We deliver parcels and medical supplies to mountain villages from a small fleet of vans. We need a six-rotor cargo drone (hexacopter) that one crew can unpack, load and fly from a roadside pad.

1. Quantity is 60 a year. We aim at a build cost of €15,000 each, batteries included.
2. It lifts 30 kg of cargo at most; daily loads are about 20 kg.
3. It hovers for 28 minutes without cargo.
4. It runs on the packs we already own: 22.2 V, 16 Ah, 2.0 kg, 199 x 66 x 81 mm. Navigation and radio links must stay alive while packs are changed.
5. Parcels measure up to 250 x 350 x 250 mm and travel dry. One person loads and unloads from outside the aircraft, without tools, on a flat pad.
6. The load can't come loose in flight, and the aircraft must not take off unless the load is shut in.
7. With rotors turning, everything stays inside a circle of 2.7 m, the clear area of our pads.
8. One person packs it down for the van by hand, without tools. Packed, it fits a circle of 1.2 m and a height of 0.85 m. Nothing that moves for packing may work loose in flight.
9. Two people lift it, so it weighs at most 30 kg with batteries and no cargo.
10. It flies in rain: IP44.
11. It carries our stereo camera, looking forward: 124 mm wide, 26 deep, 29 high, with two M4 threads 95 mm apart in its back.
12. The cargo gear comes off without tools, as we will hang other equipment there later.

## Design

**What 30 kg asks of six rotors**

I count on 27 kg empty, summed piece by piece with the wires. With 30 kg of cargo that is 57 x 9.81 = 559 N, or 93 N a rotor. I size each rotor for 130 N, which leaves a factor of 1.4 for climbing and gusts.

I estimate 3.0 N m in hover with 20 kg, 3.6 with 30 kg and 4.8 at full thrust. A bought 120 rpm/V outrunner with a 20 mm stack gives 3.2 N m continuously. With it the craft would weigh 26 kg and take 3.5 N m to hover with 30 kg, a tenth too much. So I take a 25 mm stack, which gives 4.0 N m continuously and 5.5 at its peak; the six weigh 4.8 kg, 1 kg more. Daily loads are comfortable, and the heaviest flight is short, as the packs then last about 8 minutes.

Hovering empty takes about 3,290 W, so 28 minutes need about 1,535 Wh. Four packs hold 4 x 22.2 x 16 = 1,421 Wh, which falls short. Two packs would save 4 kg and bring the power down to about 2,580 W, but their 710 Wh would be flat after 16 minutes. Six would bring the craft to 31 kg, over the limit. I take four, as two parallel strings of two, at 44.4 V.

**Rotors inside the pad circle**

Six motors on a circle stand as far apart as its radius. At 811.5 mm, propellers of about 773 mm pass each other with 38 mm between tips, and the whole sweeps 2.40 m.

A craft needs twelve blades, or 720 a year. They are twisted and all alike within each hand, so here a mould pays: glass-filled PA6 over a bronze bush. At 4,100 rpm I estimate a pull of 2.3 kN on each blade; over the 14 x 10 mm bush that is 16 MPa, and 48 at the eye's edge, where the fatigue of damp nylon must be tested.

**Which way the arms fold**

The hinges stand 335 mm from the centre, and the outer arm reaches 545 mm beyond them to the end of its lamp. Folded down from an axis 461 mm high, it would hit the ground. Folded up, it would stand 1.0 m high. So the arms fold sideways, 118 degrees round an upright pivot, and the blades fold back along them first. The price is that each arm comes to lie across the end of its neighbour's stub, so all six are folded in turn, a little at a time.

**A hinge that must not open at full thrust**

Full thrust puts 130 x 0.4765 = 62 N m on the joint. A sliding sleeve would need running clearance, which the arm would turn into shake. I use a swing bolt with a cam lever, which pulls the halves together with 1.7 kN. The lever lies down 10 degrees past centre, and a sprung pin locks it there.

Pivot and bolt both lie at the height of the tube's axis, so the joint face has to carry the moment. The tongue therefore bears only on two lands, at its top and bottom edges, near the pivot. With the force 18 mm from the pivot they are pressed with 1.7 x 53.5 / 18 = 5.05 kN. At 15 mm from the axis, the lower one lifts at 5.05 x 15 = 76 N m. The lands run out in a 150 mm radius, so that no sharp edge bears.

Fork, tongue and lever are milled from 7075 and hard anodised.

**Arms, deck and floor**

The arm tube is 30 x 1 mm. It is worst loaded where the stub leaves its clamp: 130 x 0.64 = 83 N m on a section modulus of 639 mm3 gives 130 MPa, against a yield of about 500. The dowel holes at the hinge can triple the 103 MPa there; their fatigue is still to be worked out. All six arms' tubes weigh 1.08 kg. Carbon of the same size would save about 0.5 kg, and the cost aim decides for sawn aluminium.

Each stub is held at two seats 39 mm apart, between a 2 mm deck and a 2 mm floor plate. The seats pass the moment on as about 2.2 kN of push and pull. Both plates are laser-cut 6061, soft enough for self-clinching nuts.

**Getting a parcel out from under an aircraft**

The body covers the box from above. At the sides the legs stand 156 mm apart, too close for a 250 mm parcel. Only the ends are open, so the cargo sits on a drawer that comes 420 mm out at the nose.

Fully drawn, only 26 mm of the tray's floor is left in the rails. Two rollers at the front therefore run on the ground and take 294 x 241 / 437 = 162 N of the 30 kg. This needs the flat pad.

The front arms still overhang the drawn box. The lid lifts off beneath them; a tall parcel leaves in its box, lifted over the fences and drawn forward.

Rails are acetal, and box and lid are folded from polypropylene sheet with a foam seal and four buckles.

**Keeping the drawer shut**

A servo pushes an 8 mm steel bolt into a keeper on the tray. Locked, horn and link stand in line, so a push on the bolt doesn't turn the servo. Moving the bolt takes about 10 N, or 0.1 N m on the 10 mm horn, against 0.3 N m rated. Drawing a loaded drawer its last 3 mm home takes more, which I have yet to calculate. The servo's position and a separate switch on the frame, which the tray's floor presses, must both read shut before take-off.

The box only stands between 50 mm fences, and the top cross tube passes 361 - 351.5 = 9.5 mm above the lid. Two nylon pads on the tube, over the box's rim, close that gap to 1.5 mm, so that the shut drawer holds box and lid down. Even with the lid's seal pressed flat, the box rises only 1.5 + 18.5 = 20 mm there, or 43 at one end if it tips, and stays between the fences.

A sealed reed switch in one pad closes over a magnet in the lid. It is wired in series with the drawer's switch, so without the lid there is no take-off. The lid has two magnets and goes on either way round. Glue hardly holds on polypropylene, so they are pressed into pockets in the foam seal, which keeps them against the lid's skin.

**Skids and fittings**

Legs and skids are 20 x 0.8 mm tube. 7075 doesn't weld well, so the tubes are bonded or clamped in nylon fittings. These, and the covers and brackets, come in many shapes and small numbers. I have them sintered from PA12 powder, which needs no tools and so serves the cost aim. Four ball-lock pins hold the landing gear and drawer to the body.

**Current and leads**

Each string has its own fuses, shunt and main switch. The 5 V converters are fed from either string, ahead of those switches, so one pair of packs can be changed while the other keeps the electronics running. I estimate 101 A a string with 30 kg.

Motor leads run inside the arms between foam plugs, with slack for the fold. The inner plugs guard the body, so silicone sealant must fill the small gaps between their leads; it isn't in the model yet. The outer ones stay unsealed, as the leads must slide through them when a motor is changed. Plugs near the arm's tip let a motor be changed without soldering.

**Building and servicing it**

The landing gear is built first, with the lid's pads on its top cross tube; the tray slides in, then its stop screws and lock are fitted. The airframe is built from the floor plate up: clamps, controllers and walls, arms, deck with its electronics, mast, battery rack. It is lowered onto the gear and pinned. Propellers and batteries come last.

**Check against the brief**

Three changes are not yet in the model that follows: 4.5 kg must come off, unless you accept a shorter flight, the motors need closing against IP44's wire, and the inner plugs need sealant. They hold up the release.

1. Cost: not costed; it must be priced before release. Sawn tube, cut plate and sintered nylon serve it; only the blades need moulds.
2. 30 kg: thrust is met, 780 N against 559. Motor heat is to be tested, as that hover takes 3.6 of the rated 4.0 N m; I expect about 8 minutes. Thin mountain air isn't reckoned in: how high do you fly?
3. 28 minutes: missed. At 27 kg hover takes about 3,290 W, which empties the packs in 26 minutes; on 82% of the stored energy it lasts 21. At 22.5 kg it would take about 2,500 W, and the same 82% would last 28 minutes. So 4.5 kg must come off: carbon arm tubes save 0.5 at a higher price, the rest has to be found. If it can't be, would 21 minutes do?
4. Packs: met for fit and for changing, a pair at a time. Please confirm that yours can give 101 A, and 160 for seconds.
5. Parcels: met for size; the box is 284 x 389 x 288 mm inside, between rivet heads, against 250 x 350 x 250. Loading needs no tools, but whether one person can lift 30 kg out must be tried. Dryness is to be tested.
6. Load shut in: provided for the drawer, by bolt and two signals, and for the box, by the pads over its lid and the switch that bars take-off without it. The strength of keeper, rails and legs isn't shown and must be calculated.
7. Pad circle: met, 2.40 m of 2.7.
8. Packed size: met, about 1.07 m of 1.2 across and 0.73 m of 0.85 high, by hand. On paper the latch needs 1.4 of its 1.7 kN; it is untested, and a shake test must show that it keeps them.
9. Mass: met by calculation. Summed piece by piece with its wires, it comes to about 27 kg, inside the limit but at a cost in flight time. It must be weighed.
10. IP44: missed at the motors, whose 14 mm vents admit the 1 mm wire that the first 4 bars. They need fine screens, with the cooling checked, or a closed type. The rest is to be tested. The hinge seams are open, and the foam plugs hold spray back there. The inner ones are to be sealed, but the outer ones leave small gaps between the leads, so the test must show what spray gets past them.
11. Camera: met, on its two M4 threads in the nose.
12. Cargo gear: met, four pins and one plug. The skids come off with it, so other equipment must bring its own legs.

design.py (build123d, millimetres) builds the pieces and their assembly, and ends with product, the parts list, where each made piece names the folder of its shop programs. Its other words: bodies: what moves as one, the first standing still; joins: how the copies of a body hold; joints: a tree, each at 0 in the pose drawn; stops: copies that meet at the end of a range; loops: pins that close a linkage; followers: pushed along until they touch; springs: their two ends; order: each copy with the way it comes from, and how far; show: about six seconds of the product at work; carries: the load of its use; yearly: how many are made in a year; spec: the ratings, loads, sizes and flows of such a product; drives: what moves each axis; tools: tool points with their payload; balances: it walks, flies, swims or balances; harnesses: wires and cables with their ends, holds and runs, cut to length. Part 1 of 4:

FILE: design.py
"""Folding heavy-lift hexacopter with a drawer cargo unit. Nose toward -y, arm 1 along +x, arms numbered anticlockwise."""
import math

from build123d import *


# ---- Skeleton
ARMS = range(6)
MOTOR_R = 811.5
HINGE_R = 335
ARM_Z = 461
ROTOR_TURN = (-4, -2, -7, 2, 0, 7)  # each propeller, from square to its arm
ARM_D, ARM_WALL = 30, 1
TUBE_D, TUBE_WALL = 20, 0.8
PLATE = 2
BOND = 0.2  # on the diameter: gap for epoxy, and push fit of a sintered socket
LEAD_IN, END_CHAMFER = 0.5, 1
CLEAR = {2.2: 2.5, 2.5: 2.9, 3: 3.4, 4: 4.5}  # clearance holes
PILOT = {2.2: 1.75, 2.9: 2.3}  # for thread-forming screws
CLINCH = {3: 4.2, 4: 5.4}  # holes for self-clinching nuts and standoffs
# Every screw in a metal thread that has no lock nut is set with medium thread locker.

# ---- Centre body
GAP = 42
FLOOR_Z = ARM_Z - GAP / 2 - PLATE  # underside of the floor plate
DECK_Z = ARM_Z + GAP / 2 + PLATE  # top of the deck
BODY_QUARTER = [(180, 30), (148, 30), (130, 52), (129, 94), (114, 138), (66, 165)]
ROOT_X = (127, 166)  # the two seats of an arm's clamp
ROOT_MIDDLE, ROOT_SPAN = sum(ROOT_X) / 2, ROOT_X[1] - ROOT_X[0]
ROOT_W, ROOT_T, ROOT_WEB, ROOT_SCREW_Y = 49, 10, 2, 20
SQUEEZE = 0.2  # each clamp half stops so far short of the tube's axis
DOWEL_D, DOWEL_L = 3, 6
WALL = 2
WALL_Y = ROOT_W / 2 + 0.2 + WALL / 2
WALL_END = 170
END_WALL_Y = 161
CORNER_BOSSES = [(134, 35), (115, 106)]
END_BOSSES = [(-38, 156), (38, 156)]
BELLY_HOLE, BELLY_OUT, BELLY_DEPTH, BELLY_SCREW_R = 82, 96, 22, 102  # apothems of opening and cover
BELLY_GASKET, BELLY_GASKET_X, BELLY_SQUEEZE = (92, 3, 6), 92, 0.9  # length, thickness and width of a sponge strip
ESC_X, ESC_L, ESC_W, ESC_H, ESC_EAR = 90, 66, 32, 18, (110, 38)
ESC_POWER_Y, ESC_LAMP_Y, ESC_SIGNAL_Y = 23, -18, -27
BULLET_D, BULLET_PITCH = 5.5, 8  # plugs of the motor phases
BOARD_T = 1.6
POWER_BOARD = (-105, 105, 68)  # x from, x to, half width
POWER_BOARD_T, STANDOFF_L = 2, 8
POWER_POSTS = [(x, y) for x in (-62, 56) for y in (-60, 60)]
HEAT_PAD_X, HEAT_PAD = 67, (42, 108, 7)  # free; squeezed between deck and board behind the fuses, shunts and switches
LEAD_HOLES = [(98, y) for y in (-54, -32, 14, 32)]  # battery leads through the deck
GROMMET_D, GROMMET_BORE, LEAD_PAD_HOLE = 11, 8, 5.6
STRING_NETS = ("GND", "PACK_A", "GND", "PACK_B")
POWER_SOCKET, SIGNAL_SOCKET, LINK_AT, TAIL_AT = 38, (38, 0), (-20, 64), (14, 58)  # on the power board
TAIL_NETS = ("+5V_LOCK", "GND", "RUN", "VOLTS_B", "RUN", "GND")  # a pair each to cargo socket, flight controller and arming switch
DECK_HOLES, DECK_HOLE_D = [(-26, -84), (-20, 88)], 22
CASE_X, CASE_W, CASE_L, CASE_H, CASE_R = 15, 126, 222, 34, 4
HATCH, HATCH_Z, HATCH_SCREWS = (116, 16), 15, [(-54, 11), (54, 11)]
HATCH_OPENING = (92, 11)
CASE_FEET = [(x, y) for x in (-30, 30) for y in (-116, 116)]
FOOT_T = 4.5  # of the case and the aerial sleeve
COAX_D, GNSS_CABLE_D, RECEIVER_LEAD_D, NOTCH_PLAY = 1.8, 4, 2.4, 0.4
CASE_NOTCHES = [(1, -19, COAX_D), (1, -11, COAX_D), (1, -3, COAX_D), (-1, 14, GNSS_CABLE_D), (-1, -34, RECEIVER_LEAD_D)]  # side, y, cable
GASKET_T, GASKET = 2, 1.4  # sponge, free and squeezed
FC_W, FC_L, DAMPER_H = 60, 70, 8
INERTIA_T, FC_WASHER = 3, (3.2, 7, 0.5)  # with its steel plate the controller weighs 120 g, and swings on its gel at 24 Hz, under the rotors' 40 to 137
FC_Z = DECK_Z + DAMPER_H + INERTIA_T + FC_WASHER[2]
FC_POSTS = [(x, y) for x in (-25, 25) for y in (-30, 30)]
FC_SOCKETS = {  # x, y, turn and nets of its JST GH sockets
    "J1": (-8, 31.5, 180, ["+5V", "+5V_AUX", "+5V_AUX", *[f"PWM{k + 1}" for k in ARMS], "AMPS_A", "AMPS_B", "VOLTS_A", "GND", "GND", "GND"]),  # power board
    "J2": (12, 31.5, 180, ["LOCK", "BOLT", "HOME", "RUN", "VOLTS_B"]),  # cargo socket and main switches
    "J3": (26.5, 16, 90, ["+5V_MODEM", "MODEM_TX", "MODEM_RX", "GND"]),
    "J4": (26.5, -14, 90, ["+5V_AUX", "+5V_AUX", "LINK_TX", "LINK_RX", "GND", "GND", "GND"]),  # computer
    "J5": (0, -31.5, 0, ["+5V_FINDER", "SCL", "SDA", "GND"]),  # range finder
    "J6": (-26.5, 14, -90, ["+5V_GNSS", "GNSS_TX", "GNSS_RX", "SCL", "SDA", "GND"]),
    "J7": (-26.5, -14, -90, ["+5V_RC", "RC", "KILL", "GND"]),
}
COMPUTER_AT, COMPUTER = (40, -84), (56, 40, 18)
MODEM_AT, MODEM = (42, 88), (50, 28, 12)
RECEIVER_AT, RECEIVER = (-80, -72), (26, 36, 18)
COMPUTER_PORT, COMPUTER_USB, MODEM_PORT, RECEIVER_PORT = (12, 20, 11.5), (-28, -4, 13), (10, -14, 7), (6, 18, 5)  # mouths of their sockets
SERVICE_USB = (0, -20, HATCH_Z)  # behind the hatch; the computer passes it on to the flight controller
MOBILE_JACK, VIDEO_JACK, MODEM_JACK, RECEIVER_JACK = (20, 14, 18), (25, 14, 18), (20, -9, 12), (-7, 18, 11)  # aerial jacks
UNIT_HOLES = {"Computer": [(-22, 0), (22, 0)], "Modem": [(-18, 0), (18, 0)], "Receiver": [(0, -12), (0, 12)]}
NOSE_Y, NOSE_W, NOSE_H, NOSE_R, NOSE_Z, BEZEL_T = -202, 138, 46, 17, 462, 8
CAMERA, CAMERA_Z, CAMERA_Y, CAMERA_SCREW_X = (124, 26, 29), 467, -173, 47.5  # CAMERA_Y: its back
CAMERA_LENSES = [(-47, 10), (-11, 10), (12, 13), (47, 10)]
CAMERA_USB_X = -26
BEZEL_SCREWS, BEZEL_CORNER_SCREWS = [(-47, 445), (47, 445)], [(-62, 479), (62, 479)]
LIDAR, LIDAR_Y = (40, 62, 38), -164
LIDAR_LENS, LIDAR_LENS_D, LIDAR_TILT = (8.5, -20), 14, 30  # it looks down and forward, 10 clear of the lid's edge
LIDAR_SCREWS, LIDAR_LEAD = [(-13, -148), (13, -148)], (0, -142)
PANEL_HOLE, UNIT_SOCKET = 8.2, (99, 103)  # arming switch in the tail wall, cargo socket in the floor

# ---- Battery rack
RACK_Z = 521
POST_D, POST_FLATS, POST_THREAD = 8, 6, 12
RACK_X, RACK_Y, RACK_H, SHELF_X = 112, 138, 23, 150
RACK_END_X, RACK_END_T, RACK_END_PITCH, RACK_END_THREAD = 101.5, 6, 57, 7
RACK_END_YS = [RACK_END_PITCH * i for i in range(-2, 3)]  # screws from below
RACK_CORNER = (100, 119)  # inner faces of a corner block
RACK_FLOOR_SCREW, RACK_SIDE_SCREW_Z = (107.5, 124), 15
PAD, PAD_X, PAD_SIZE = 4, 93, (12, 256)
BATTERY, BATTERY_PITCH = (199, 66, 81), 67
BATTERY_YS = [BATTERY_PITCH * (i - 1.5) for i in range(4)]
BATTERY_Z = RACK_Z + PLATE + PAD
BATTERY_LEAD = (85, 22)
STRAP_XS, STRAP_W, WEBBING = (-46, 52), 24, 1.5
EAR_W, EAR_H, EAR_BAR = 44, 48, 5
SOCKET_X, SOCKET, SOCKET_SCREW_Y = 138, (14, 24), 20
SOCKET_UP, SOCKET_DOWN, PLUG_H = 21, 7, 20
TERMINAL_D, TERMINAL_L, TERMINAL_Y = 5, 8, 7  # studs for the cable lugs, each under a rubber boot

# ---- Mast and aerials
MAST_X, MAST_D, MAST_WALL, MAST_TOP, MAST_CLIP_Z = -155, 10, 1, 717, 651
MAST_SCREWS, MAST_FLANGE, MAST_BOSS_D, MAST_BOSS_H = [(-20, 0), (13, -12), (13, 12)], 8, 18, 32
GNSS_D, GNSS_H, GNSS_LEAD_TURN, MAST_CABLE_R = 54, 14, 210, 9
WHIP_X, WHIP_Y, WHIP_D, WHIP_L = 226, 22, 8, 68
AERIAL_X, AERIAL_Y, AERIAL_D, AERIAL_Z, AERIAL_H = 261, 30, 26, 18, 74
BEACON_X, BEACON, BEACON_Z = 495, (22, 28, 42), -20
SLEEVE_AT, SLEEVE_TURN, SLEEVE_L = (122, -46), -70, 63
SLEEVE_SCREWS = [(-2, -12), (8, -12)]

# ---- Arm hinge: origin on the tube's axis where the two halves meet
KNUCKLE_D, KNUCKLE_L, HEAD_L, SOCKET_FLOOR, WIRE_BORE, WIRE_LEAD_IN = 34, 44, 12, 6, 26, 1
HINGE_DOWEL_X, HINGE_DOWEL_L = 30, 4  # pins that clock each half on its tube and back up the bond
PIVOT, PIVOT_D, PIVOT_L, LUG_R = (0, -25), 6, 35, 6.5
TONGUE_T = 19
BUSH_D, BUSH_L, BUSH_FLANGE = 8, 10, (12, 1)
PIVOT_SPRING = (6.2, 12.5, 0.8)  # a disc spring, 1.0 high when free: its 600 N on the bushes' flanges hold a folded arm with 1.5 N m
FLANGE_Z = TONGUE_T / 2 + BUSH_FLANGE[1]
FORK_GAP = (-FLANGE_Z, FLANGE_Z + PIVOT_SPRING[2])
FOLD = 118
RIB_Y, RIB_W, LUG_STEP = 18, 22, 3
# The tongue bears on the fork only by two lands, at its top and bottom edge and near the pivot, where the latch presses hardest.
LAND_Y, LAND_Z = -9, 13  # their flats reach from the pivot's side to this y, and outward from this z
LAND_CROWN, FACE_RELIEF = 150, 0.8  # they run out in this radius, so that no edge bears, into a face that stays clear of the fork
LAND_END = LAND_Y + math.sqrt(LAND_CROWN**2 - (LAND_CROWN - FACE_RELIEF)**2)

# ---- Arm latch: a swing bolt on the fork, whose cam lever draws the tongue tight and lies down past centre, where a catch locks it.
# Its nut is set for 1.7 kN (85 N on the greased lever), which keeps both lands pressed at full thrust.
KEEPER, LATCH_LUG_R, LATCH_H, LATCH_GAP, LATCH_SLOT_Y, LATCH_PIN_D = (-6.5, 28.5), 5.5, 20, 6.4, 21, 5
SWING_BOLT_D, SWING_BOLT_L, SWING_BOLT_THREAD, SWING_EYE = 5, 35, 26, (5.1, 12, 6)
SEAT_T, SEAT_Y, SEAT_SLOT = 7, 33.5, 5.6  # the forked post on the tongue that the cam bears on
SEAT_LEAD_IN = 2  # lets the open cam swing on and off the post
CAM_R, CAM_THROW, PAST_CENTRE = 8.5, 1.5, 10
CAM = (SEAT_T + CAM_R, KEEPER[1] + CAM_THROW * math.sin(math.radians(PAST_CENTRE)))
LEVER_PIVOT = (CAM[0] + CAM_THROW * math.cos(math.radians(PAST_CENTRE)), KEEPER[1])
BARREL_D, BARREL_HOLE, BARREL_FLAT = 10, 5.2, (4, 10)  # the flat: from the axis, and its length
BARREL_L, BARREL_HEAD, LEVER_END_PLAY = 23, (13, 1), 0.1
BARREL_NECK = (8.8, 1)  # round relief under the head, for quench and grinding wheel
BARREL_CLIP, CLIP_MOUTH, CLIP_GROOVE_W = (7, 14, 0.9), 5.9, 0.95  # E-clip DIN 6799 7 and its groove, under the lever
CLIP_TOP = -LATCH_H / 2 - LEVER_END_PLAY
LEVER_T, LEVER_TAIL_X, LEVER_GAP, LEVER_GAP_X, HEEL_X, HEEL_R = 14, 34, 12, 30.5, 42, 3
GRIP, GRIP_R, GRIP_D, GRIP_KNOB, GRIP_SOCKET = (50, 26), 5.5, 3, (6.5, 10), 7.5
CATCH_D, CATCH_LIFT, CATCH_PLAY, CATCH_RAMP, CATCH_LUG_Z = 6, 3, 0.2, 1.5, -LEVER_T / 2 - 0.3
SPRING_Z, SPRING_D, SPRING_WIRE, SPRING_FREE = (-3, 5), 5.5, 0.5, 11
LATCH_OPEN, LATCH_STOP, SWING_OPEN, SWING_STOP = 95, 118, 120, 134

# ---- Arm tip: origin where the tube's axis meets the motor's
SADDLE_L, SADDLE_W, SADDLE_H, SADDLE_WINDOW = 58, 47, 18, 26
SADDLE_ROOF, MOTOR_SINK = ARM_D / 2 + 0.2, 8.5
CAP_W, CAP_H, CAP_R, CAP_SCREW = 16, 10, 18, (17.5, 20)
CAP_X = (SADDLE_L - CAP_W) / 2
MOTOR_HOLES = [(x, y) for x in (-12.5, 12.5) for y in (-12.5, 12.5)]  # motor foot, 4 x M4 on a 25 square
PHASE_HOLE = 16
SEAL_T, SEAL_BORE, SEAL_SQUEEZE, SEAL_XS = 10, 12, 1.5, (ROOT_X[0], MOTOR_R - 120)  # foam plugs that hold the leads in the tubes
MOTOR_PLUG_X = MOTOR_R - 70  # the motor's leads reach out of the tube's end to be plugged, and are drawn back to here
LAMP_SCREW, LAMP_THREAD = (20, 5), 6.5
LAMP_W, LAMP_FLANGE, LAMP_FOOT, LAMP_SLOPE, LAMP_FACE = 23, 3, (33, -32), 59, 68
LAMP_BOARD, LAMP_BOARD_DEPTH, LAMP_BOARD_HOLE, LAMP_PAD_X = (34, 11), 8, 13.5, -4
LENS, LENS_UP = (39, 14, 3), 26
MOTOR_D, MOTOR_H = 91.6, 48
STATOR_D, STATOR_Z, SLOTS, POLES = 80, (10, 35), 36, 42
SHAFT_D, BEARING_D, BEARING_W, BEARING_ZS = 15, 28, 7, (11, 31)  # 6902
PROP_CIRCLE, PROP_SPIGOT = 23, 10  # propeller seat, 4 x M3
# A blade pulls 2.3 kN at 4100 rpm: 16 MPa under its bush, 48 at the eye's edge and under 30 elsewhere; seven tenths of that in the heaviest hover.
BLADE_X, BLADE_ROOT_R, BLADE_T = 33, 13, 10
BLADE_LAND = (45, (-8, 11), (-0.5, 4))  # where the root has run out into the blade: x, and its y and z there
BLADE_BUSH = (6.04, 14)  # moulded in
BLADE_GROOVE_W = 2.5
BLADE_GROOVES = [((11, 0), (44, 0.5), 1), ((7, -8), (31, -6), 0.5), ((7, 8), (42, 7), 2)]  # from, to, floor: they thin the root from below for moulding
BLADE_BOLT_D, BLADE_BOLT_L, SHOULDER_THREAD = 6, 18, 8
WASHER_T, WAVE_WASHER, WAVE_GAP = 0.8, (6.4, 12, 0.5), 0.7  # the bolt is tightened on its shoulder; the wave washer sets the blade's friction
HUB_T, HUB_BLOCK, HUB_POCKET, HUB_FLOOR, HUB_BOSS, RING_T = 7.5, 39, (32, 23.5), 5, (10, 3), 3
HUB_H = HUB_T + BLADE_T + 2 * WASHER_T + WAVE_GAP
BLADE_BOLT_SINK = BLADE_BOLT_L - RING_T - (HUB_H - HUB_T)
BLADE_FOLD = 92
# Blade sections: from the bolt, leading edge y and z, width, pitch angle, thickness. The trailing edge is creased between the panels.
# Their centres lie on the line along which thrust and spin together pull, so that the root isn't bent.
BLADE_PANELS = [
    [(12, 12, -1.5, 24, 0, 7), (30, 14, 1.5, 30, 7, 7), (48, 16, 6, 44, 14, 6.5), (68, 19, 9, 63, 19, 6)],
    [(68, 19, 9, 63, 19, 6), (135, 18, 8, 55, 16, 4.5), (200, 16, 5, 48, 13, 3.6), (270, 14, 2, 41, 11, 2.8), (335, 13, -1, 35, 9, 2.2)],
    [(335, 13, -1, 35, 9, 2.2), (353, 3, -3, 24, 8, 1.8)],
]

# ---- Landing gear
SKID_X, SKID_Z, SKID_L = 328, 12.5, 596
TEE_PITCH, TEE_D, TEE_BRANCH, TEE_FLOOR = 78, 25, 57, 13
LEG_Y, LEG_TOP_Z, SPLAY = TEE_PITCH, 466, 15.5
LEG_SPAN = (LEG_TOP_Z - SKID_Z) / math.cos(math.radians(SPLAY))
ELBOW_X = SKID_X - LEG_SPAN * math.sin(math.radians(SPLAY))
ELBOW_D, ELBOW_IN, ELBOW_DOWN, ELBOW_FLOOR, ELBOW_R = 26, 52, 48, 21, 26
BRACE_Z, BRACE_RUN, BRACE_BRANCH = 371, 34, 42
BRACE_UP = (BRACE_Z - SKID_Z) / math.cos(math.radians(SPLAY))
BRACE_X = SKID_X - BRACE_UP * math.sin(math.radians(SPLAY))
CROSS_YS = (-2 * TEE_PITCH, 0, 2 * TEE_PITCH)
PINCH_W, PINCH_BAND, SLIT = 10, 9, 1.2
FORK_X, FORK_W, FORK_SLOT, FORK_SCREWS, FORK_THREAD = (108, 128), 26, 12.4, (113, 123), 8
LEG_PIN_X, LEG_PIN_D, LEG_PIN_HOLE, LEG_EYE_R, LUG_T = 139, 6, 6.1, 8, 12

# ---- Drawer
RAIL_X, RAIL_W, RAIL_H, RAIL_Z, RAIL_YS = 183, 20, 16, 40, (-180, 228)
RAIL_SCREW_X, RAIL_HOLES, LOCK_HOLES = 185, (-156, -110, -30, 50, 130), (184, 216)
BEARER_T, BLOCK_L, BLOCK_SCREW_Y = 3, 46, 17
BEARER_Z = RAIL_Z - RAIL_H / 2 - BEARER_T
RAIL_TOP = RAIL_Z + RAIL_H / 2
TRAY_T, TRAY_X, TRAY_YS = 3, 178, (-236, 266)
SLIDE_PLAY, SIDE_PLAY, GROOVE_FLARE = 0.3, 1, (4, 1.5)
TRAY_Z = RAIL_Z + TRAY_T / 2  # top of the tray's floor
BOX_Y = 12  # middle of tray and box
RUNNER_X, RUNNER_T, RUNNER_H, RUNNER_YS, RUNNER_THREAD = 163, 6, 12, (-210, 262), 8.5  # beams under the floor, with a roller at the front
RUNNER_TOP = TRAY_Z - TRAY_T
ROLLER_Y, ROLLER_D, ROLLER_W, ROLLER_BORE, ROLLER_AXLE_L = -184, 28, 11.6, 6.1, 12  # they run on the ground as the drawer comes out
TRAY_RIB, TRAY_RIB_PITCH, TRAY_RIB_THREAD = (2 * RUNNER_X - RUNNER_T, 6, 8), 79, 7  # bars from runner to runner, between the floor's windows
TRAY_RIB_YS = [BOX_Y + TRAY_RIB_PITCH * (i - 1.5) for i in range(4)]
TRAY_RIB_Z = RUNNER_TOP - TRAY_RIB[2] / 2
LASHING_SLOT, LASHING_SLOTS = (28, 3), [(157, 40), (157, 135)]
FENCE_X, FENCE_Y, FENCE_H, FENCE_SHORT = 150, 203, 50, 4
FENCE_WINDOW = (10, 30)  # sill and height
END_WINDOWS, SIDE_WINDOWS = [(x, 41) for x in (-112, -52, 0, 52, 112)], [(54 * i, 44) for i in range(-3, 4)]
POST_SCREW = (151.5, 204.5)
BUMPER_X, BUMPER_SCREWS = 137, [(145, -226), (159, -226), (173, -226), (173, -192)]
HANDLE_X, HANDLE_W, HANDLE_Y, HANDLE_Z, HANDLE_SOCKET = 86, 18, -272, 86, (54, 84)
HANDLE_SCREW_YS = (-202, -226)
DRAWER_TRAVEL = 420  # the lid is then clear of the nose
STOP_TAB, STOP_HEAD = (168, RAIL_YS[0] + 10), 8.5  # inner rear corner of a bearer's tab, and the head of the runner's screw that meets it
STOP_SCREW = (STOP_TAB[1] + DRAWER_TRAVEL + STOP_HEAD / 2, 31.5)
DETENT_AT, DETENT_D, DETENT_ZS = (148, 232), 10, (TRAY_Z + 0.3, 90)
DETENT_ARM, DETENT_INSERT_D = 10, 13
DETENT_BALL, DETENT_HOLE, DETENT_STROKE = 6, 3, 2  # with the drawer home its ball sits on a hole of the floor, and stays pressed
DETENT_NOTCH = (8, 8)  # width, and start behind that hole: it lets the ball out as soon as the drawer leaves home
DETENT_RAMP, DETENT_RAMP_DEPTH = 30, 2  # a cone round the notch's end lifts the ball as the drawer shuts
DETENT_RAMP_AT = (DETENT_AT[0], DETENT_AT[1] + DETENT_NOTCH[1] + DETENT_NOTCH[0] / 2, TRAY_T)
DETENT_RAMP_R = DETENT_NOTCH[0] / 2 + DETENT_RAMP_DEPTH / math.tan(math.radians(DETENT_RAMP))
DETENT_BALL_Z = TRAY_Z + math.sqrt(DETENT_BALL**2 - DETENT_HOLE**2) / 2
DETENT_OUT_Z = DETENT_ZS[0] + DETENT_BALL / 2 - DETENT_STROKE
DETENT_PRESSED = round(DETENT_BALL_Z - DETENT_OUT_Z, 1)
BOLT_Y, BOLT_Z, BOLT_D, BOLT_XS = 200, 62, 8, (156, 222)
BOLT_NOSE, BOLT_TAPER = 8, 15  # it draws the drawer home from 3 short
BOLT_TIP_R = BOLT_D / 2 - BOLT_NOSE * math.tan(math.radians(BOLT_TAPER))
KEEPER_SCREW_Y, KEEPER_FOOT = 16.5, 6
RUNNER_SCREW_YS = (-170, -80, 10, 100, BOLT_Y - KEEPER_SCREW_Y, BOLT_Y + KEEPER_SCREW_Y)
SERVO_AT, SERVO_TOP, HORN_R, HORN_SWING = (243, 215), 72, 10, 120
SERVO_HOLES = [(x, y) for x in (-14, 34) for y in (-5, 5)]  # standard servo, 48 x 10
SERVO_FLANGE_Z, SERVO_FLANGE_T, HORN_TOP = 62, 2.5, 77
LINK_L, LINK_Z, LINK_SHOULDER, LINK_PIN_D, PIN_EYE = 41, 77.2, 2.5, 4, 4.1
# Locked, horn and link stand in line, so that no push on the bolt turns the servo.
BOLT_PIN_X = SERVO_AT[0] - math.sqrt((HORN_R + LINK_L)**2 - (SERVO_AT[1] - BOLT_Y)**2)
HORN_PIN = tuple(a + (b - a) * HORN_R / (HORN_R + LINK_L) for a, b in zip(SERVO_AT, (BOLT_PIN_X, BOLT_Y)))
BRACKET_TOP = RAIL_TOP + 5
COVER_XS, COVER_YS, COVER_TOP, COVER_CAP_TOP, COVER_FOOT, COVER_SEAT = (195, 258, 282), (203, 228), 85, 79, (200, 219), 12

# ---- Box and lid: half width, half length, height, reach of the flaps from the middle
SKIN, SKIN_R, LAP_GAP = 1.5, 1.5, 0.1
BOX = (146, 200, 290, 116)
LID = (151, 206, 101, 24)
LID_SEAL = (150, 203.4, 25, 14)  # half width, half length, height and width of the foam frame that is wedged in the lid and lies on the box's rim
LID_SEAL_SHUT = 18.5  # over the rim, with the straps drawn tight
LID_TOP = TRAY_Z + BOX[2] + LID_SEAL_SHUT + SKIN
LID_LIFT = LID[2] - SKIN - LID_SEAL_SHUT + 1  # it is then off the box, and still under the arms
LID_PAD_X, LID_PAD_L, LID_PAD_GAP, LID_PAD_R = 128, 40, 1.5, 5  # two pads on the top cross tube keep lid and box down
LID_SWITCH, LID_SWITCH_LEAD, LID_MAGNET = (6, 25), (3, 17), (23, 14, 6)  # a reed switch in one pad, and the magnets in the lid
LID_SWITCH_AT = (LID_PAD_X - LID_PAD_L / 2 + 1, BOX_Y, LID_TOP + LID_PAD_GAP + LID_PAD_R)  # over the lid's middle line, so that the lid goes on either way round
LID_MAGNET_X, LID_MAGNET_WALL, LID_MAGNET_SQUEEZE = LID_SWITCH_AT[0] + LID_SWITCH[1] / 2, 6, 0.5  # the seal's foam round a magnet, and its press on each side
RIVET_D, RIVET_HOLE = 4, 4.2
BOX_RIVETS = [(x, z) for x in (-129, 129) for z in (21, 114, 207, 268)]
LID_RIVETS = [(s * x, z) for s in (-1, 1) for x in (36, 66, 138) for z in (11, 87)]
TIE_Y, TIE_W = 88, 22
BOX_TIE_RIVETS, LID_TIE_RIVETS = (100,), (36, 65)
BUCKLE_Z, BUCKLE_BARS = 218, (184, 233)  # where its halves part; its two bars


# ======================================================================= features
CUT = Mode.SUBTRACT
LOW = (Align.CENTER, Align.CENTER, Align.MIN)
X, Y, Z = Vector(1, 0, 0), Vector(0, 1, 0), Vector(0, 0, 1)


def at(origin, z=Z, x=None):
    """A place, with its z axis and, if it matters, its x axis."""
    return Location(Plane(origin=origin, x_dir=x, z_dir=z))


def block(x0, x1, y0, y1, z0, z1, mode=Mode.ADD):
    with Locations(((x0 + x1) / 2, (y0 + y1) / 2, (z0 + z1) / 2)):
        Box(abs(x1 - x0), abs(y1 - y0), abs(z1 - z0), mode=mode)


def rod(d, start, way, length, mode=Mode.ADD):
    with Locations(at(start, way)):
        Cylinder(d / 2, length, align=LOW, mode=mode)


def hole(d, start, way, depth, lead_in=0.0):
    rod(d, start, way, depth, CUT)
    if lead_in:
        with Locations(at(start, way)):
            Cone(d / 2 + lead_in, d / 2, lead_in, align=LOW, mode=CUT)


def outline(points, radius=0.0):
    """A polygon, with its corners rounded."""
    area = sum(a[0] * b[1] - b[0] * a[1] for a, b in zip(points, points[1:] + points[:1]))
    with BuildSketch(mode=Mode.PRIVATE) as sketch:
        Polygon(*(points if area > 0 else points[::-1]), align=None)
        if radius:
            fillet(sketch.vertices(), radius)
    return sketch.sketch


def stroke(points, width):
    """A wall of even width along a line."""
    with BuildSketch(mode=Mode.PRIVATE) as sketch:
        for a, b in zip(points, points[1:]):
            with Locations(((a[0] + b[0]) / 2, (a[1] + b[1]) / 2)):
                SlotCenterToCenter(math.dist(a, b), width, rotation=math.degrees(math.atan2(b[1] - a[1], b[0] - a[0])))
    return sketch.sketch


def belt(circles):
    """The outline round circles (x, y, r), listed anticlockwise; r = 0 is a corner."""
    sides = []
    for (x0, y0, r0), (x1, y1, r1) in zip(circles, circles[1:] + circles[:1]):
        normal = math.atan2(y1 - y0, x1 - x0) - math.acos((r0 - r1) / math.hypot(x1 - x0, y1 - y0))
        n = Vector(math.cos(normal), math.sin(normal))
        sides.append((Vector(x0, y0) + n * r0, Vector(x1, y1) + n * r1))
    with BuildSketch(mode=Mode.PRIVATE) as sketch:
        with BuildLine():
            for (a, b), (c, _) in zip(sides, sides[1:] + sides[:1]):
                Line(a, b)
                if (c - b).length > 1e-6:
                    TangentArc(b, c, tangent=b - a)
        make_face()
    return sketch.sketch


def oval(centre, end_r, half_width):
    """Four tangent arcs: ends of end_r about x = +-centre."""
    side_r = (centre**2 + half_width**2 - end_r**2) / (2 * (half_width - end_r))
    x, y = centre * side_r / (side_r - end_r), end_r * (side_r - half_width) / (side_r - end_r)
    with BuildSketch(mode=Mode.PRIVATE) as sketch:
        with BuildLine():
            for s in (1, -1):
                ThreePointArc((s * x, -s * y), (s * (centre + end_r), 0), (s * x, s * y))
                ThreePointArc((s * x, s * y), (0, s * half_width), (-s * x, s * y))
        make_face()
    return sketch.sketch


def turned(profile):
    """A piece turned about z from its (radius, z) profile."""
    with BuildPart(mode=Mode.PRIVATE) as part:
        revolve(Plane.XZ * outline(profile), Axis.Z)
    return part.part


def ring(bore, outside, z0, z1):
    return turned([(bore / 2, z0), (outside / 2, z0), (outside / 2, z1), (bore / 2, z1)])


def webbing(path, width):
    """A strap along (x, z, radius of the bend there), its width along y."""
    points = [Vector(x, 0, z) for x, z, _ in path]
    with BuildPart(mode=Mode.PRIVATE) as part:
        with BuildLine(mode=Mode.PRIVATE) as line:
            last = points[0]
            for before, corner, after, (_, _, r) in zip(points, points[1:], points[2:], path[1:]):
                into, out = (corner - before).normalized(), (after - corner).normalized()
                reach = r * math.tan(math.radians(into.get_angle(out)) / 2)
                if (corner - into * reach - last).length > 1e-6:
                    Line(last, corner - into * reach)
                last = corner + out * reach
                TangentArc(corner - into * reach, last, tangent=into)
            Line(last, points[-1])
        with BuildSketch(Plane(origin=points[0], x_dir=Y, z_dir=points[1] - points[0])):
            Rectangle(width, WEBBING)
        sweep(path=line.wire())
    return part.part


def pinch(place, outside, slit, band=True):
    """Pinch lugs for an M3 screw. place: at the socket's mouth, z into it, x toward the lugs. band: a cross cut frees the clamping band."""
    reach, middle = outside / 2 + 2.5, PINCH_BAND / 2
    with Locations(place):
        with Locations(Pos(reach, 0, middle) * Rot(90, 0, 0)):
            Cylinder(middle - 0.5, PINCH_W)
        block(outside / 2 - 3, reach, -PINCH_W / 2, PINCH_W / 2, 0.5, PINCH_BAND - 0.5)
        hole(CLEAR[3], (reach, -PINCH_W / 2, middle), Y, PINCH_W)
        block(0, reach + middle, -SLIT / 2, SLIT / 2, 0, slit, CUT)
        if band:
            block(2, outside / 2 + 0.5, -outside, outside, slit, slit + SLIT, CUT)


def pinch_screw(place, outside):
    """Where the screw of those lugs bears."""
    return place * at((outside / 2 + 2.5, PINCH_W / 2, PINCH_BAND / 2), Y, Z)


def on_arm(k, x, y):
    """A point given along and beside arm k, seen from above."""
    point = Vector(x, y).rotate(Axis.Z, 60 * k)
    return point.X, point.Y


def quarters(points):
    return [(sx * x, sy * y) for sx, sy in ((1, 1), (-1, 1), (-1, -1), (1, -1)) for x, y in points]


def shifted(points, by):
    return [(x + by[0], y + by[1]) for x, y in points]


# ======================================================================= centre body
ROOT_SCREWS = [on_arm(k, x, s * ROOT_SCREW_Y) for k in ARMS for x in ROOT_X for s in (-1, 1)]
RACK_POSTS = quarters([on_arm(1, ROOT_X[1], -ROOT_SCREW_Y)])
FORK_HOLES = quarters([(x, LEG_Y) for x in FORK_SCREWS])
WALL_HOLES = quarters(CORNER_BOSSES) + [(x, s * y) for s in (-1, 1) for x, y in END_BOSSES]
ESC_HOLES = [on_arm(k, ESC_EAR[0], s * ESC_EAR[1]) for k in ARMS for s in (-1, 1)]
BELLY_HOLES = [on_arm(k + 0.5, BELLY_SCREW_R, 0) for k in ARMS]
UNIT_SCREWS = shifted(UNIT_HOLES["Computer"], COMPUTER_AT) + shifted(UNIT_HOLES["Modem"], MODEM_AT) + shifted(UNIT_HOLES["Receiver"], RECEIVER_AT)
SLEEVE_HOLES = shifted([on_arm(SLEEVE_TURN / 60, x, y) for x, y in SLEEVE_SCREWS], SLEEVE_AT)
FLOOR_NUTS = ESC_HOLES + BELLY_HOLES  # M3
DECK_NUTS = CASE_FEET + shifted(FC_POSTS, (CASE_X, 0)) + shifted(MAST_SCREWS, (MAST_X, 0)) + SLEEVE_HOLES  # M3
DECK_CLINCHED = DECK_NUTS + POWER_POSTS


def body_outline():
    half = BODY_QUARTER + [(-x, y) for x, y in reversed(BODY_QUARTER)]
    return outline(half + [(-x, -y) for x, y in half], 12)


def pierced(shape, holes, thickness=PLATE):
    """A flat plate from its outline and its (diameter, centres)."""
    with BuildPart(mode=Mode.PRIVATE) as part:
        with BuildSketch():
            add(shape)
            for d, centres in holes:
                with Locations(*centres):
                    Circle(d / 2, mode=CUT)
        extrude(amount=thickness)
    return part.part


def make_floor_plate():
    with BuildSketch() as plate:
        add(body_outline())
        add(outline([on_arm(k + 0.5, BELLY_HOLE / math.cos(math.pi / 6), 0) for k in ARMS], 20), mode=CUT)
    return pierced(plate.sketch, [(CLEAR[4], ROOT_SCREWS + FORK_HOLES), (CLEAR[3], WALL_HOLES + LIDAR_SCREWS), (CLINCH[3], FLOOR_NUTS), (10, [LIDAR_LEAD]), (PANEL_HOLE, [UNIT_SOCKET])])


def make_deck():
    return pierced(body_outline(), [(CLEAR[4], ROOT_SCREWS + FORK_HOLES), (CLEAR[3], UNIT_SCREWS), (CLINCH[3], DECK_CLINCHED), (GROMMET_D, LEAD_HOLES), (DECK_HOLE_D, DECK_HOLES)])


ROOT_CLAMP_HOLES = quarters([(ROOT_SPAN / 2, ROOT_SCREW_Y)])


def root_clamp(screw_hole, dowel):
    """Half of a split clamp, the tube along x. Webs join its two seats, so that the arm's moment enters deck and floor as push and pull."""
    length = ROOT_SPAN + ROOT_T
    with BuildPart() as part:
        with BuildSketch(Plane.XY.offset(SQUEEZE)):
            RectangleRounded(length, ROOT_W, 1)
            RectangleRounded(ROOT_SPAN - ROOT_T, ROOT_W - 2 * ROOT_WEB, 5.5, mode=CUT)
        extrude(amount=GAP / 2 - SQUEEZE)
        hole(ARM_D, (-length / 2, 0, 0), X, length)
        for x, y in ROOT_CLAMP_HOLES:
            hole(screw_hole, (x, y, 0), Z, GAP / 2)
        if dowel:
            hole(DOWEL_D, (-ROOT_SPAN / 2, 0, 0), Z, GAP / 2)
    return part.part


def make_upper_clamp():
    return root_clamp(CLEAR[4], False)


def make_lower_clamp():
    return root_clamp(4, True)


def wall_boss(x, y):
    rod(7, (x, y, -GAP / 2), Z, GAP)
    hole(PILOT[2.9], (x, y, -GAP / 2), Z, 10)
    hole(PILOT[2.9], (x, y, GAP / 2), -Z, 10)


def make_corner_wall():
    """Closes the body between two arms, and passes behind the leg fork. The bead of sealant round each wall isn't drawn"""
    y0, y1, back = LEG_Y - FORK_W / 2 - 1.2, LEG_Y + FORK_W / 2 + 1.2, FORK_X[0] - 1.2
    with BuildPart() as part:
        extrude(stroke([(WALL_END, WALL_Y), (146, WALL_Y), (127, 50), (127, y0), (back, y0), (back, y1), (125, y1), on_arm(1, WALL_END, -WALL_Y)], WALL), GAP / 2, both=True)
        for x, y in CORNER_BOSSES:
            wall_boss(x, y)
    return part.part


def end_wall(side):
    x = on_arm(1, WALL_END, WALL_Y)[0]
    extrude(stroke([(-x, side * END_WALL_Y), (x, side * END_WALL_Y)], WALL), GAP / 2, both=True)
    for x, y in END_BOSSES:
        block(x - 1.5, x + 1.5, side * y, side * END_WALL_Y, -GAP / 2, GAP / 2)
        wall_boss(x, side * y)


def make_tail_wall():
    with BuildPart() as part:
        end_wall(1)
        hole(PANEL_HOLE, (0, END_WALL_Y - WALL, 0), Y, 2 * WALL)
    return part.part


def nose_plane(y, z=NOSE_Z):
    return Plane(origin=(0, y, z - ARM_Z), x_dir=X, z_dir=-Y)


def make_nose():
    """The front wall, with the housing of the stereo camera."""
    back, front, edge = -END_WALL_Y, NOSE_Y + BEZEL_T, -BODY_QUARTER[-1][1] - 0.5
    with BuildPart() as part:
        end_wall(-1)
        with BuildSketch(nose_plane(back, ARM_Z)):
            RectangleRounded(116, GAP - 2, 6)
        extrude(amount=back - edge)
        with BuildSketch(nose_plane(edge)):
            RectangleRounded(NOSE_W, NOSE_H, NOSE_R)
        extrude(amount=edge - front)
        with BuildSketch(nose_plane(edge - WALL)):
            RectangleRounded(NOSE_W - 2 * WALL, NOSE_H - 2 * WALL, NOSE_R - WALL)
        extrude(amount=edge - front, mode=CUT)
        with BuildSketch(nose_plane(back - WALL / 2, ARM_Z)):
            RectangleRounded(112, GAP - 6, 4)
        extrude(amount=10, mode=CUT)
        for s in (-1, 1):
            rod(10, (s * CAMERA_SCREW_X, back, CAMERA_Z - ARM_Z), -Y, back - CAMERA_Y)
            hole(CLEAR[4], (s * CAMERA_SCREW_X, back + WALL, CAMERA_Z - ARM_Z), -Y, 16)
        for x, z in BEZEL_SCREWS:
            rod(9, (x, edge, z - ARM_Z), -Y, edge - front)
            hole(PILOT[2.9], (x, front, z - ARM_Z), Y, 11)
        for x, z in BEZEL_CORNER_SCREWS:
            rod(4.2, (x, edge, z - ARM_Z), -Y, edge - front)
            hole(PILOT[2.2], (x, front, z - ARM_Z), Y, 8)
        with BuildSketch(nose_plane(back + WALL / 2, CAMERA_Z)):
            with Locations((CAMERA_USB_X, 0)):
                SlotOverall(15, 9)
        extrude(amount=WALL, mode=CUT)
    return part.part


def make_bezel():
    back = NOSE_Y + BEZEL_T
    with BuildPart() as part:
        with BuildSketch(nose_plane(back)):
            RectangleRounded(NOSE_W, NOSE_H, NOSE_R)
        extrude(amount=BEZEL_T)
        chamfer(part.faces().sort_by(Axis.Y)[0].edges(), 2)
        with BuildSketch(nose_plane(back, CAMERA_Z)):
            SlotOverall(CAMERA[0] + 1, CAMERA[2] + 1)
        extrude(amount=back - CAMERA_Y + CAMERA[1] + 0.3, mode=CUT)
        with BuildSketch(nose_plane(back, CAMERA_Z)):
            SlotOverall(113, 16)
        extrude(amount=BEZEL_T, mode=CUT)
        for x, z in BEZEL_SCREWS:
            hole(CLEAR[3], (x, NOSE_Y, z - ARM_Z), Y, BEZEL_T)
            hole(6, (x, NOSE_Y, z - ARM_Z), Y, BEZEL_T - 3)
        for x, z in BEZEL_CORNER_SCREWS:
            hole(CLEAR[2.2], (x, NOSE_Y, z - ARM_Z), Y, BEZEL_T)
            extrude(nose_plane(NOSE_Y, z) * stroke([(x, 0), (x + math.copysign(3, x), 3)], 4.8), 3 - BEZEL_T, mode=CUT)
    return part.part


def make_belly_cover():
    """A six-sided pan over the power board's plugs."""
    def hexagon(apothem, radius):
        return outline([on_arm(k + 0.5, apothem / math.cos(math.pi / 6), 0) for k in ARMS], radius)

    squeezed = BELLY_GASKET[1] - BELLY_SQUEEZE
    with BuildPart() as part:
        extrude(hexagon(BELLY_OUT, 16), -BELLY_DEPTH)
        extrude(hexagon(BELLY_OUT - 1.6, 14.4), 1.6 - BELLY_DEPTH, mode=CUT)
        for x, y in BELLY_HOLES:
            rod(11, (x, y, 0), -Z, BELLY_DEPTH)
            hole(CLEAR[3], (x, y, 0), -Z, 3)
            hole(7, (x, y, -3), -Z, BELLY_DEPTH)
        with PolarLocations(0, 6):
            for half, depth in ((BELLY_GASKET[0] / 2, squeezed), (ESC_L / 2 + squeezed, ESC_H + squeezed)):
                block(BELLY_GASKET_X, BELLY_OUT + 1, -half, half, 0, -depth, CUT)
    return part.part


def make_belly_gasket():
    """Runs along the floor and round a speed controller, from one corner of the cover to the next.."""
    length, t, width = BELLY_GASKET
    x, y = ESC_L / 2, ESC_H
    half = [(x, y), (x, 0), (length / 2, 0), (length / 2, t), (x + t, t), (x + t, y + t)]
    return pierced(outline(half + [(-a, b) for a, b in reversed(half)]), [], width)


HATCH_PLANE = Plane(origin=(0, -CASE_L / 2, HATCH_Z), x_dir=X, z_dir=-Y)


def make_case():
    """Cover of the flight controller, the computer and the modem. Its feet stand on the deck, its rim on the gasket, and each cable fills its notch."""
    with BuildPart() as part:
        with BuildSketch(Plane.XY.offset(GASKET)):
            RectangleRounded(CASE_W, CASE_L, CASE_R)
        extrude(amount=CASE_H - GASKET)
        fillet(part.faces().sort_by(Axis.Z)[-1].edges(), 2)
        with BuildSketch():
            RectangleRounded(CASE_W - 2 * WALL, CASE_L - 2 * WALL, CASE_R - WALL)
        extrude(amount=CASE_H - 1.6, mode=CUT)
        for x, y in shifted(CASE_FEET, (-CASE_X, 0)):
            rod(7, (x, y, 0), Z, FOOT_T)
            block(x - 3.5, x + 3.5, y, math.copysign(CASE_L / 2 - 1, y), GASKET, FOOT_T)
            hole(CLEAR[3], (x, y, 0), Z, FOOT_T)
        for side, y, d in CASE_NOTCHES:
            with BuildSketch(Plane.YZ.offset(side * CASE_W / 2)):
                with Locations((y, 0)):
                    SlotOverall(2 * (GASKET_T + d + NOTCH_PLAY), d + NOTCH_PLAY, rotation=90)
            extrude(amount=WALL + 1, both=True, mode=CUT)
        with BuildSketch(HATCH_PLANE):
            RectangleRounded(*HATCH_OPENING, 3)
        extrude(amount=-WALL, mode=CUT)
        for x, z in HATCH_SCREWS:
            rod(6, (x, -CASE_L / 2, z), Y, 6.5)
            hole(PILOT[2.2], (x, -CASE_L / 2, z), Y, 5)
    return part.part


def make_case_hatch():
    """Covers the service socket; its spigot fills the opening against splashes."""
    with BuildPart() as part:
        with BuildSketch(HATCH_PLANE):
            RectangleRounded(*HATCH, 2)
        extrude(amount=WALL)
        with BuildSketch(HATCH_PLANE):
            RectangleRounded(HATCH_OPENING[0] - BOND, HATCH_OPENING[1] - BOND, 3)
        extrude(amount=-WALL, taper=5)
        for x, z in HATCH_SCREWS:
            hole(CLEAR[2.2], (x, -CASE_L / 2, z), -Y, WALL)
    return part.part


def make_case_gasket():
    with BuildPart() as part:
        with BuildSketch():
            RectangleRounded(CASE_W + 1, CASE_L + 1, CASE_R + 0.5)
            RectangleRounded(CASE_W - 7, CASE_L - 7, 1, mode=CUT)
        extrude(amount=GASKET_T)
    return part.part


def make_power_board():
    x0, x1, half = POWER_BOARD
    return pierced(outline([(x0, -half), (x1, -half), (x1, half), (x0, half)], 5), [(3.2, POWER_POSTS), (LEAD_PAD_HOLE, [(x, -y) for x, y in LEAD_HOLES])], POWER_BOARD_T)


def make_flight_controller():
    return pierced(outline(quarters([(FC_W / 2, FC_L / 2)]), 3), [(3.2, FC_POSTS)], BOARD_T)


def make_inertia_plate():
    return pierced(outline(quarters([(FC_W / 2, FC_L / 2)]), 3), [(CLEAR[3], FC_POSTS)], INERTIA_T)


# ======================================================================= battery rack, mast, aerials
SOCKET_SCREWS = [(SOCKET_X, y + s * SOCKET_SCREW_Y) for y in BATTERY_YS for s in (-1, 1)]  # M4
RACK_END_SCREWS = [(s * (RACK_END_X + RACK_END_T / 2), y) for s in (1, -1) for y in RACK_END_YS]  # M3


def make_rack_post():
    """Tapped M4 through both ends, with spanner flats."""
    height = RACK_Z - DECK_Z
    with BuildPart() as part:
        rod(POST_D, (0, 0, 0), Z, height)
        hole(3.3, (0, 0, 0), Z, height)
        hole(4, (0, 0, 0), Z, POST_THREAD)
        hole(4, (0, 0, height), -Z, POST_THREAD)
        for s in (-1, 1):
            block(s * 3.5, s * 5, -4, 4, height - POST_FLATS, height, CUT)
    return part.part


def make_rack_floor():
    y, shelf = RACK_Y + PLATE, BATTERY_YS[-1] + SOCKET_SCREW_Y + 8
    with BuildSketch() as plate:
        add(outline([(-RACK_X, -y), (RACK_X, -y), (RACK_X + 14, -shelf), (SHELF_X, -shelf), (SHELF_X, shelf), (RACK_X + 14, shelf), (RACK_X, y), (-RACK_X, y)], 3))
        with Locations(*[(x, y) for x in (-62, 0, 62) for y in BATTERY_YS]):
            RectangleRounded(50, 46, 8, mode=CUT)
        with Locations(*[(SOCKET_X, y) for y in BATTERY_YS]):
            RectangleRounded(SOCKET[0] + 0.6, SOCKET[1] + 0.6, 1, mode=CUT)
    return pierced(plate.sketch, [(CLEAR[4], RACK_POSTS), (CLEAR[3], quarters([RACK_FLOOR_SCREW]) + RACK_END_SCREWS), (CLINCH[4], SOCKET_SCREWS)])


def make_rack_side():
    """Stands across the packs' flanks; the straps loop round the top bars of its ears."""
    with BuildPart() as part:
        with BuildSketch():
            ears = [(x + s * EAR_W / 2, z) for x in reversed(STRAP_XS) for s, z in ((1, RACK_H), (1, EAR_H), (-1, EAR_H), (-1, RACK_H))]
            add(outline([(-RACK_X, 0), (RACK_X, 0), (RACK_X, RACK_H), *ears, (-RACK_X, RACK_H)], 4))
            for x, length in ((-88, 18), (STRAP_XS[0] - 6, 40), (3, 56), (STRAP_XS[1] + 6, 40), (91, 12)):
                with Locations((x, RACK_H / 2)):
                    SlotOverall(length, 7, mode=CUT)
            for x in STRAP_XS:
                with Locations((x, 27)):
                    RectangleRounded(33, 12, 4, mode=CUT)
                with Locations((x, EAR_H - EAR_BAR - 2.25)):
                    SlotOverall(33, 4.5, mode=CUT)
            with Locations(*[(s * RACK_FLOOR_SCREW[0], RACK_SIDE_SCREW_Z) for s in (-1, 1)]):
                Circle(CLEAR[3] / 2, mode=CUT)
        extrude(amount=PLATE)
    return part.part

def make_rack_end():
    """Stops the packs lengthwise and, screwed to the floor, carries their weight to the posts."""
    with BuildPart() as part:
        with BuildSketch():
            Rectangle(2 * RACK_CORNER[1] - 0.4, RACK_H, align=(Align.CENTER, Align.MIN))
            with Locations((0, RACK_H / 2)), GridLocations(RACK_END_PITCH, 0, 4, 1):
                SlotOverall(48, 7, mode=CUT)
        extrude(amount=RACK_END_T)
        for x in RACK_END_YS:
            hole(3, (x, 0, RACK_END_T / 2), Y, RACK_END_THREAD)
    return part.part


def make_rack_corner_a():
    x, y = RACK_CORNER
    post_x, post_y = RACK_POSTS[0]
    with BuildPart() as part:
        extrude(outline([(x, y), (RACK_X, y), (RACK_X, RACK_Y), (x, RACK_Y)], 1), RACK_H)
        extrude(stroke([(post_x, post_y), (post_x, RACK_Y)], 8.2), RACK_H, mode=CUT)  # way for the post's screw
        hole(PILOT[2.9], (*RACK_FLOOR_SCREW, 0), Z, 9.5)
        hole(PILOT[2.9], (RACK_FLOOR_SCREW[0], RACK_Y, RACK_SIDE_SCREW_Z), -Y, 9.5)
    return part.part


def mirrored(piece, plane=Plane.YZ):
    with BuildPart() as part:
        add(piece)
        mirror(about=plane, mode=Mode.REPLACE)
    return part.part


def make_rack_corner_b():
    return mirrored(make_rack_corner_a())


def make_battery_pad():
    """A strip under each end of the packs, whose hard cases span the floor between."""
    return pierced(RectangleRounded(*PAD_SIZE, 3), [], PAD)


FOLD_R, PLY = 1.5 * WEBBING, WEBBING + 0.2  # middle of a strap in its tightest bend, and where it lies on itself


def battery_strap_path():
    y, bar, top = RACK_Y + PLATE / 2, RACK_Z + PLATE + EAR_H - EAR_BAR, BATTERY_Z + BATTERY[2] + WEBBING / 2
    flank = BATTERY_YS[-1] + BATTERY[1] / 2 + WEBBING / 2
    half = [(flank, top, 3 + WEBBING / 2), (flank, bar + 12, 10), (y - FOLD_R, bar + 5, 10), (y - FOLD_R, bar - 1.2, FOLD_R), (y + FOLD_R, bar - 1.2, FOLD_R), (y + FOLD_R, bar + 7, 10),
            (flank + PLY, bar + 18, 10)]
    sewn_end, hook_and_loop_end = [(-flank - PLY, top - 5, 0)], [(flank + PLY, top + PLY, 3 + WEBBING / 2 + PLY), (-BATTERY_PITCH, top + PLY, 0)]
    return sewn_end + [(-a, b, r) for a, b, r in reversed(half)] + half + hook_and_loop_end


def make_battery_strap():
    return webbing(battery_strap_path(), STRAP_W)


MAST_PINCH = at((0, 0, MAST_BOSS_H), -Z, on_arm(2, 1, 0))


def make_mast_foot():
    with BuildPart() as part:
        extrude(belt([(x, y, 4.5) for x, y in MAST_SCREWS]), MAST_FLANGE)
        rod(MAST_BOSS_D, (0, 0, 0), Z, MAST_BOSS_H)
        pinch(MAST_PINCH, MAST_BOSS_D, PINCH_BAND)
        hole(MAST_D + BOND, (0, 0, MAST_BOSS_H), -Z, MAST_BOSS_H - 3, LEAD_IN)
        for x, y in MAST_SCREWS:
            hole(CLEAR[3], (x, y, 0), Z, MAST_FLANGE)
    return part.part


def make_mast_head():
    return turned([(0, 0), (20, 0), (20, -2), (9, -4), (9, -15), ((MAST_D + BOND) / 2 + LEAD_IN, -15), ((MAST_D + BOND) / 2, -14.5), ((MAST_D + BOND) / 2, -3), (0, -3)])


def make_mast_clip():
    with BuildPart() as part:
        extrude(belt([(0, 0, 8), (MAST_CABLE_R, 0, 5)]), 7, both=True)
        hole(MAST_D + BOND, (0, 0, 7), -Z, 14, LEAD_IN)
        hole(GNSS_CABLE_D, (MAST_CABLE_R, 0, 7), -Z, 14, LEAD_IN)
        block(MAST_CABLE_R, MAST_CABLE_R + 5, -1.4, 1.4, -7, 7, CUT)  # the cable snaps in
    return part.part


def arm_ring(outside, width):
    """A pinch ring on an arm, the tube along x and the lugs on top."""
    rod(outside, (-width / 2, 0, 0), X, width)
    pinch(RING_PINCH, outside, PINCH_BAND, band=False)
    block(-width / 2, width / 2, -SLIT / 2, SLIT / 2, 0, outside, CUT)


RING_PINCH = at((-PINCH_BAND / 2, 0, 0), X, Z)
RING_D = 36


def make_whip_clamp():
    with BuildPart() as part:
        block(-6, 6, 14, WHIP_Y + 6, -16, 2)
        arm_ring(RING_D, PINCH_BAND)
        hole(ARM_D, (-6, 0, 0), X, 12)
        hole(WHIP_D + BOND, (0, WHIP_Y, 2), -Z, 18, LEAD_IN)
    return part.part


def side_clamp(width):
    """A stout ring on an arm, slit at the front and drawn shut by a sunk screw."""
    with BuildSketch(Plane.YZ, mode=Mode.PRIVATE) as collar:
        Circle(20)
        with Locations((-14, 0)):
            RectangleRounded(20, 24, 4)
    extrude(collar.sketch, width / 2, both=True)
    block(-width / 2, width / 2, -25, 0, -SLIT / 2, SLIT / 2, CUT)
    hole(CLEAR[3], (0, SIDE_SCREW[1], 0), Z, 20)
    hole(6, SIDE_SCREW, Z, 20)
    hole(PILOT[2.9], (0, SIDE_SCREW[1], 0), -Z, 10.5)


SIDE_SCREW = (0, -19.5, 4)


def make_aerial_clamp():
    with BuildPart() as part:
        side_clamp(22)
        block(-8, 8, 10, AERIAL_Y - 7, -4, AERIAL_Z - 3)
        rod(AERIAL_D + 8, (0, AERIAL_Y, AERIAL_Z - 3), Z, 15)
        hole(AERIAL_D + BOND, (0, AERIAL_Y, AERIAL_Z + 12), -Z, 12, LEAD_IN)
        hole(10, (0, AERIAL_Y, AERIAL_Z), -Z, 3)
        hole(ARM_D, (-11, 0, 0), X, 22, LEAD_IN)
    return part.part


def make_beacon_clamp():
    with BuildPart() as part:
        with BuildSketch(Plane.XY.offset(-8)):
            RectangleRounded(BEACON[0] + 4, BEACON[1] + 4, 3)
        extrude(amount=-22)
        side_clamp(BEACON[0] + 4)
        with BuildSketch(Plane.XY.offset(BEACON_Z)):
            RectangleRounded(BEACON[0] + BOND, BEACON[1] + BOND, 5)
        extrude(amount=-12, mode=CUT)
        hole(ARM_D, (-BEACON[0] / 2 - 2, 0, 0), X, BEACON[0] + 4, LEAD_IN)
    return part.part


def make_aerial_sleeve():
    """An open tube on the deck that guards the video link's wire aerial."""
    with BuildPart() as part:
        rod(16, (0, 0, 10), X, SLEEVE_L)
        extrude(outline([(-7, -17), (13, -17), (18, 0), (1, 0)], 3), FOOT_T)
        hole(12, (3, 0, 10), X, SLEEVE_L)
        hole(4, (0, 0, 10), X, 3)
        for x, y in SLEEVE_SCREWS:
            hole(CLEAR[3], (x, y, 0), Z, FOOT_T)
    return part.part


# ======================================================================= arms
STUB_START = ROOT_X[0] - ROOT_T / 2
STUB_L = HINGE_R - SOCKET_FLOOR - STUB_START
MOTOR_ON_TUBE = MOTOR_R - HINGE_R - SOCKET_FLOOR
ARM_TUBE_L = MOTOR_ON_TUBE + SADDLE_L / 2 - 0.5
MAST_L = MAST_TOP - DECK_Z - 6


def tube(d, wall, length, holes=()):
    """A tube along x from 0, with holes (diameter, x, side in z) in one wall."""
    with BuildPart() as part:
        with BuildSketch(Plane.YZ):
            Circle(d / 2)
            Circle(d / 2 - wall, mode=CUT)
        extrude(amount=length)
        for size, x, side in holes:
            hole(size, (x, 0, 0), Z * side, d)
    return part.part


STUB_HOLES = [(DOWEL_D + 0.1, x, -1) for x in (ROOT_T / 2, HINGE_R - HINGE_DOWEL_X - STUB_START)]
ARM_TUBE_HOLES = [(PHASE_HOLE, MOTOR_ON_TUBE, 1)] + [(DOWEL_D + 0.1, x, -1) for x in (HINGE_DOWEL_X - SOCKET_FLOOR, MOTOR_ON_TUBE + CAP_X)]


def make_arm_stub():
    return tube(ARM_D, ARM_WALL, STUB_L, STUB_HOLES)


def make_arm_tube():
    return tube(ARM_D, ARM_WALL, ARM_TUBE_L, ARM_TUBE_HOLES)


def make_lead_seal():
    return pierced(Circle(ARM_D / 2 - ARM_WALL + SEAL_SQUEEZE / 2), [(SEAL_BORE, [(0, 0)])], SEAL_T)


def make_mast():
    return tube(MAST_D, MAST_WALL, MAST_L)


def knuckle(side):
    """Head and sleeve of a hinge half, toward side along x."""
    with BuildSketch(Plane.YZ, mode=Mode.PRIVATE) as head:
        Rectangle(KNUCKLE_D, KNUCKLE_D)
        fillet(head.vertices().group_by(Axis.X)[-1], 5)
    extrude(head.sketch, side * HEAD_L)
    rod(KNUCKLE_D, (0, 0, 0), X * side, KNUCKLE_L)


def knuckle_bores(side, relief=0):
    hole(ARM_D + BOND, (side * KNUCKLE_L, 0, 0), X * -side, KNUCKLE_L - SOCKET_FLOOR, LEAD_IN)
    hole(WIRE_BORE, (0, 0, 0), X * side, SOCKET_FLOOR, relief + WIRE_LEAD_IN)
    hole(DOWEL_D, (side * HINGE_DOWEL_X, 0, 0), -Z, KNUCKLE_D)


def make_hinge_fork():
    half = KNUCKLE_D / 2
    with BuildPart() as part:
        knuckle(-1)
        block(-HEAD_L, 0, -half, -half - LUG_STEP, -half, half)
        extrude(belt([(-HEAD_L, -half - LUG_STEP, 0), (*PIVOT, LUG_R), (2.5, PIVOT[1] + LUG_R, 0), (-HEAD_L, PIVOT[1] + LUG_R, 0)]), half, both=True)
        block(-HEAD_L, HEAD_L, -half, -40, *FORK_GAP, CUT)
        extrude(belt([(-HEAD_L, half, 0), (0, half, 0), (*KEEPER, LATCH_LUG_R)]), LATCH_H / 2, both=True)
        block(-HEAD_L, 0, LATCH_SLOT_Y, 40, -LATCH_GAP / 2, LATCH_GAP / 2, CUT)
        knuckle_bores(-1)
        hole(PIVOT_D, (*PIVOT, half), -Z, KNUCKLE_D, LEAD_IN)
        hole(LATCH_PIN_D, (*KEEPER, LATCH_H / 2), -Z, LATCH_H, LEAD_IN)
    return part.part


def on_rib(points):
    """An outline that stands on the tongue's rib, filleted where it meets it."""
    with BuildSketch(mode=Mode.PRIVATE) as sketch:
        add(outline(points))
        add(outline([(0, KNUCKLE_D / 2), (KNUCKLE_L, KNUCKLE_D / 2), (KNUCKLE_L, RIB_Y), (0, RIB_Y)]))
        fillet(sketch.vertices().filter_by(lambda v: abs(v.Y - RIB_Y) < 0.01 and 1 < v.X < KNUCKLE_L - 1), 6.5)
    return sketch.sketch


CATCH_LUG = (GRIP[0] + GRIP_R, GRIP[1] - GRIP_R, GRIP[1] + GRIP_R)  # its end in x, its inner and outer edge in y
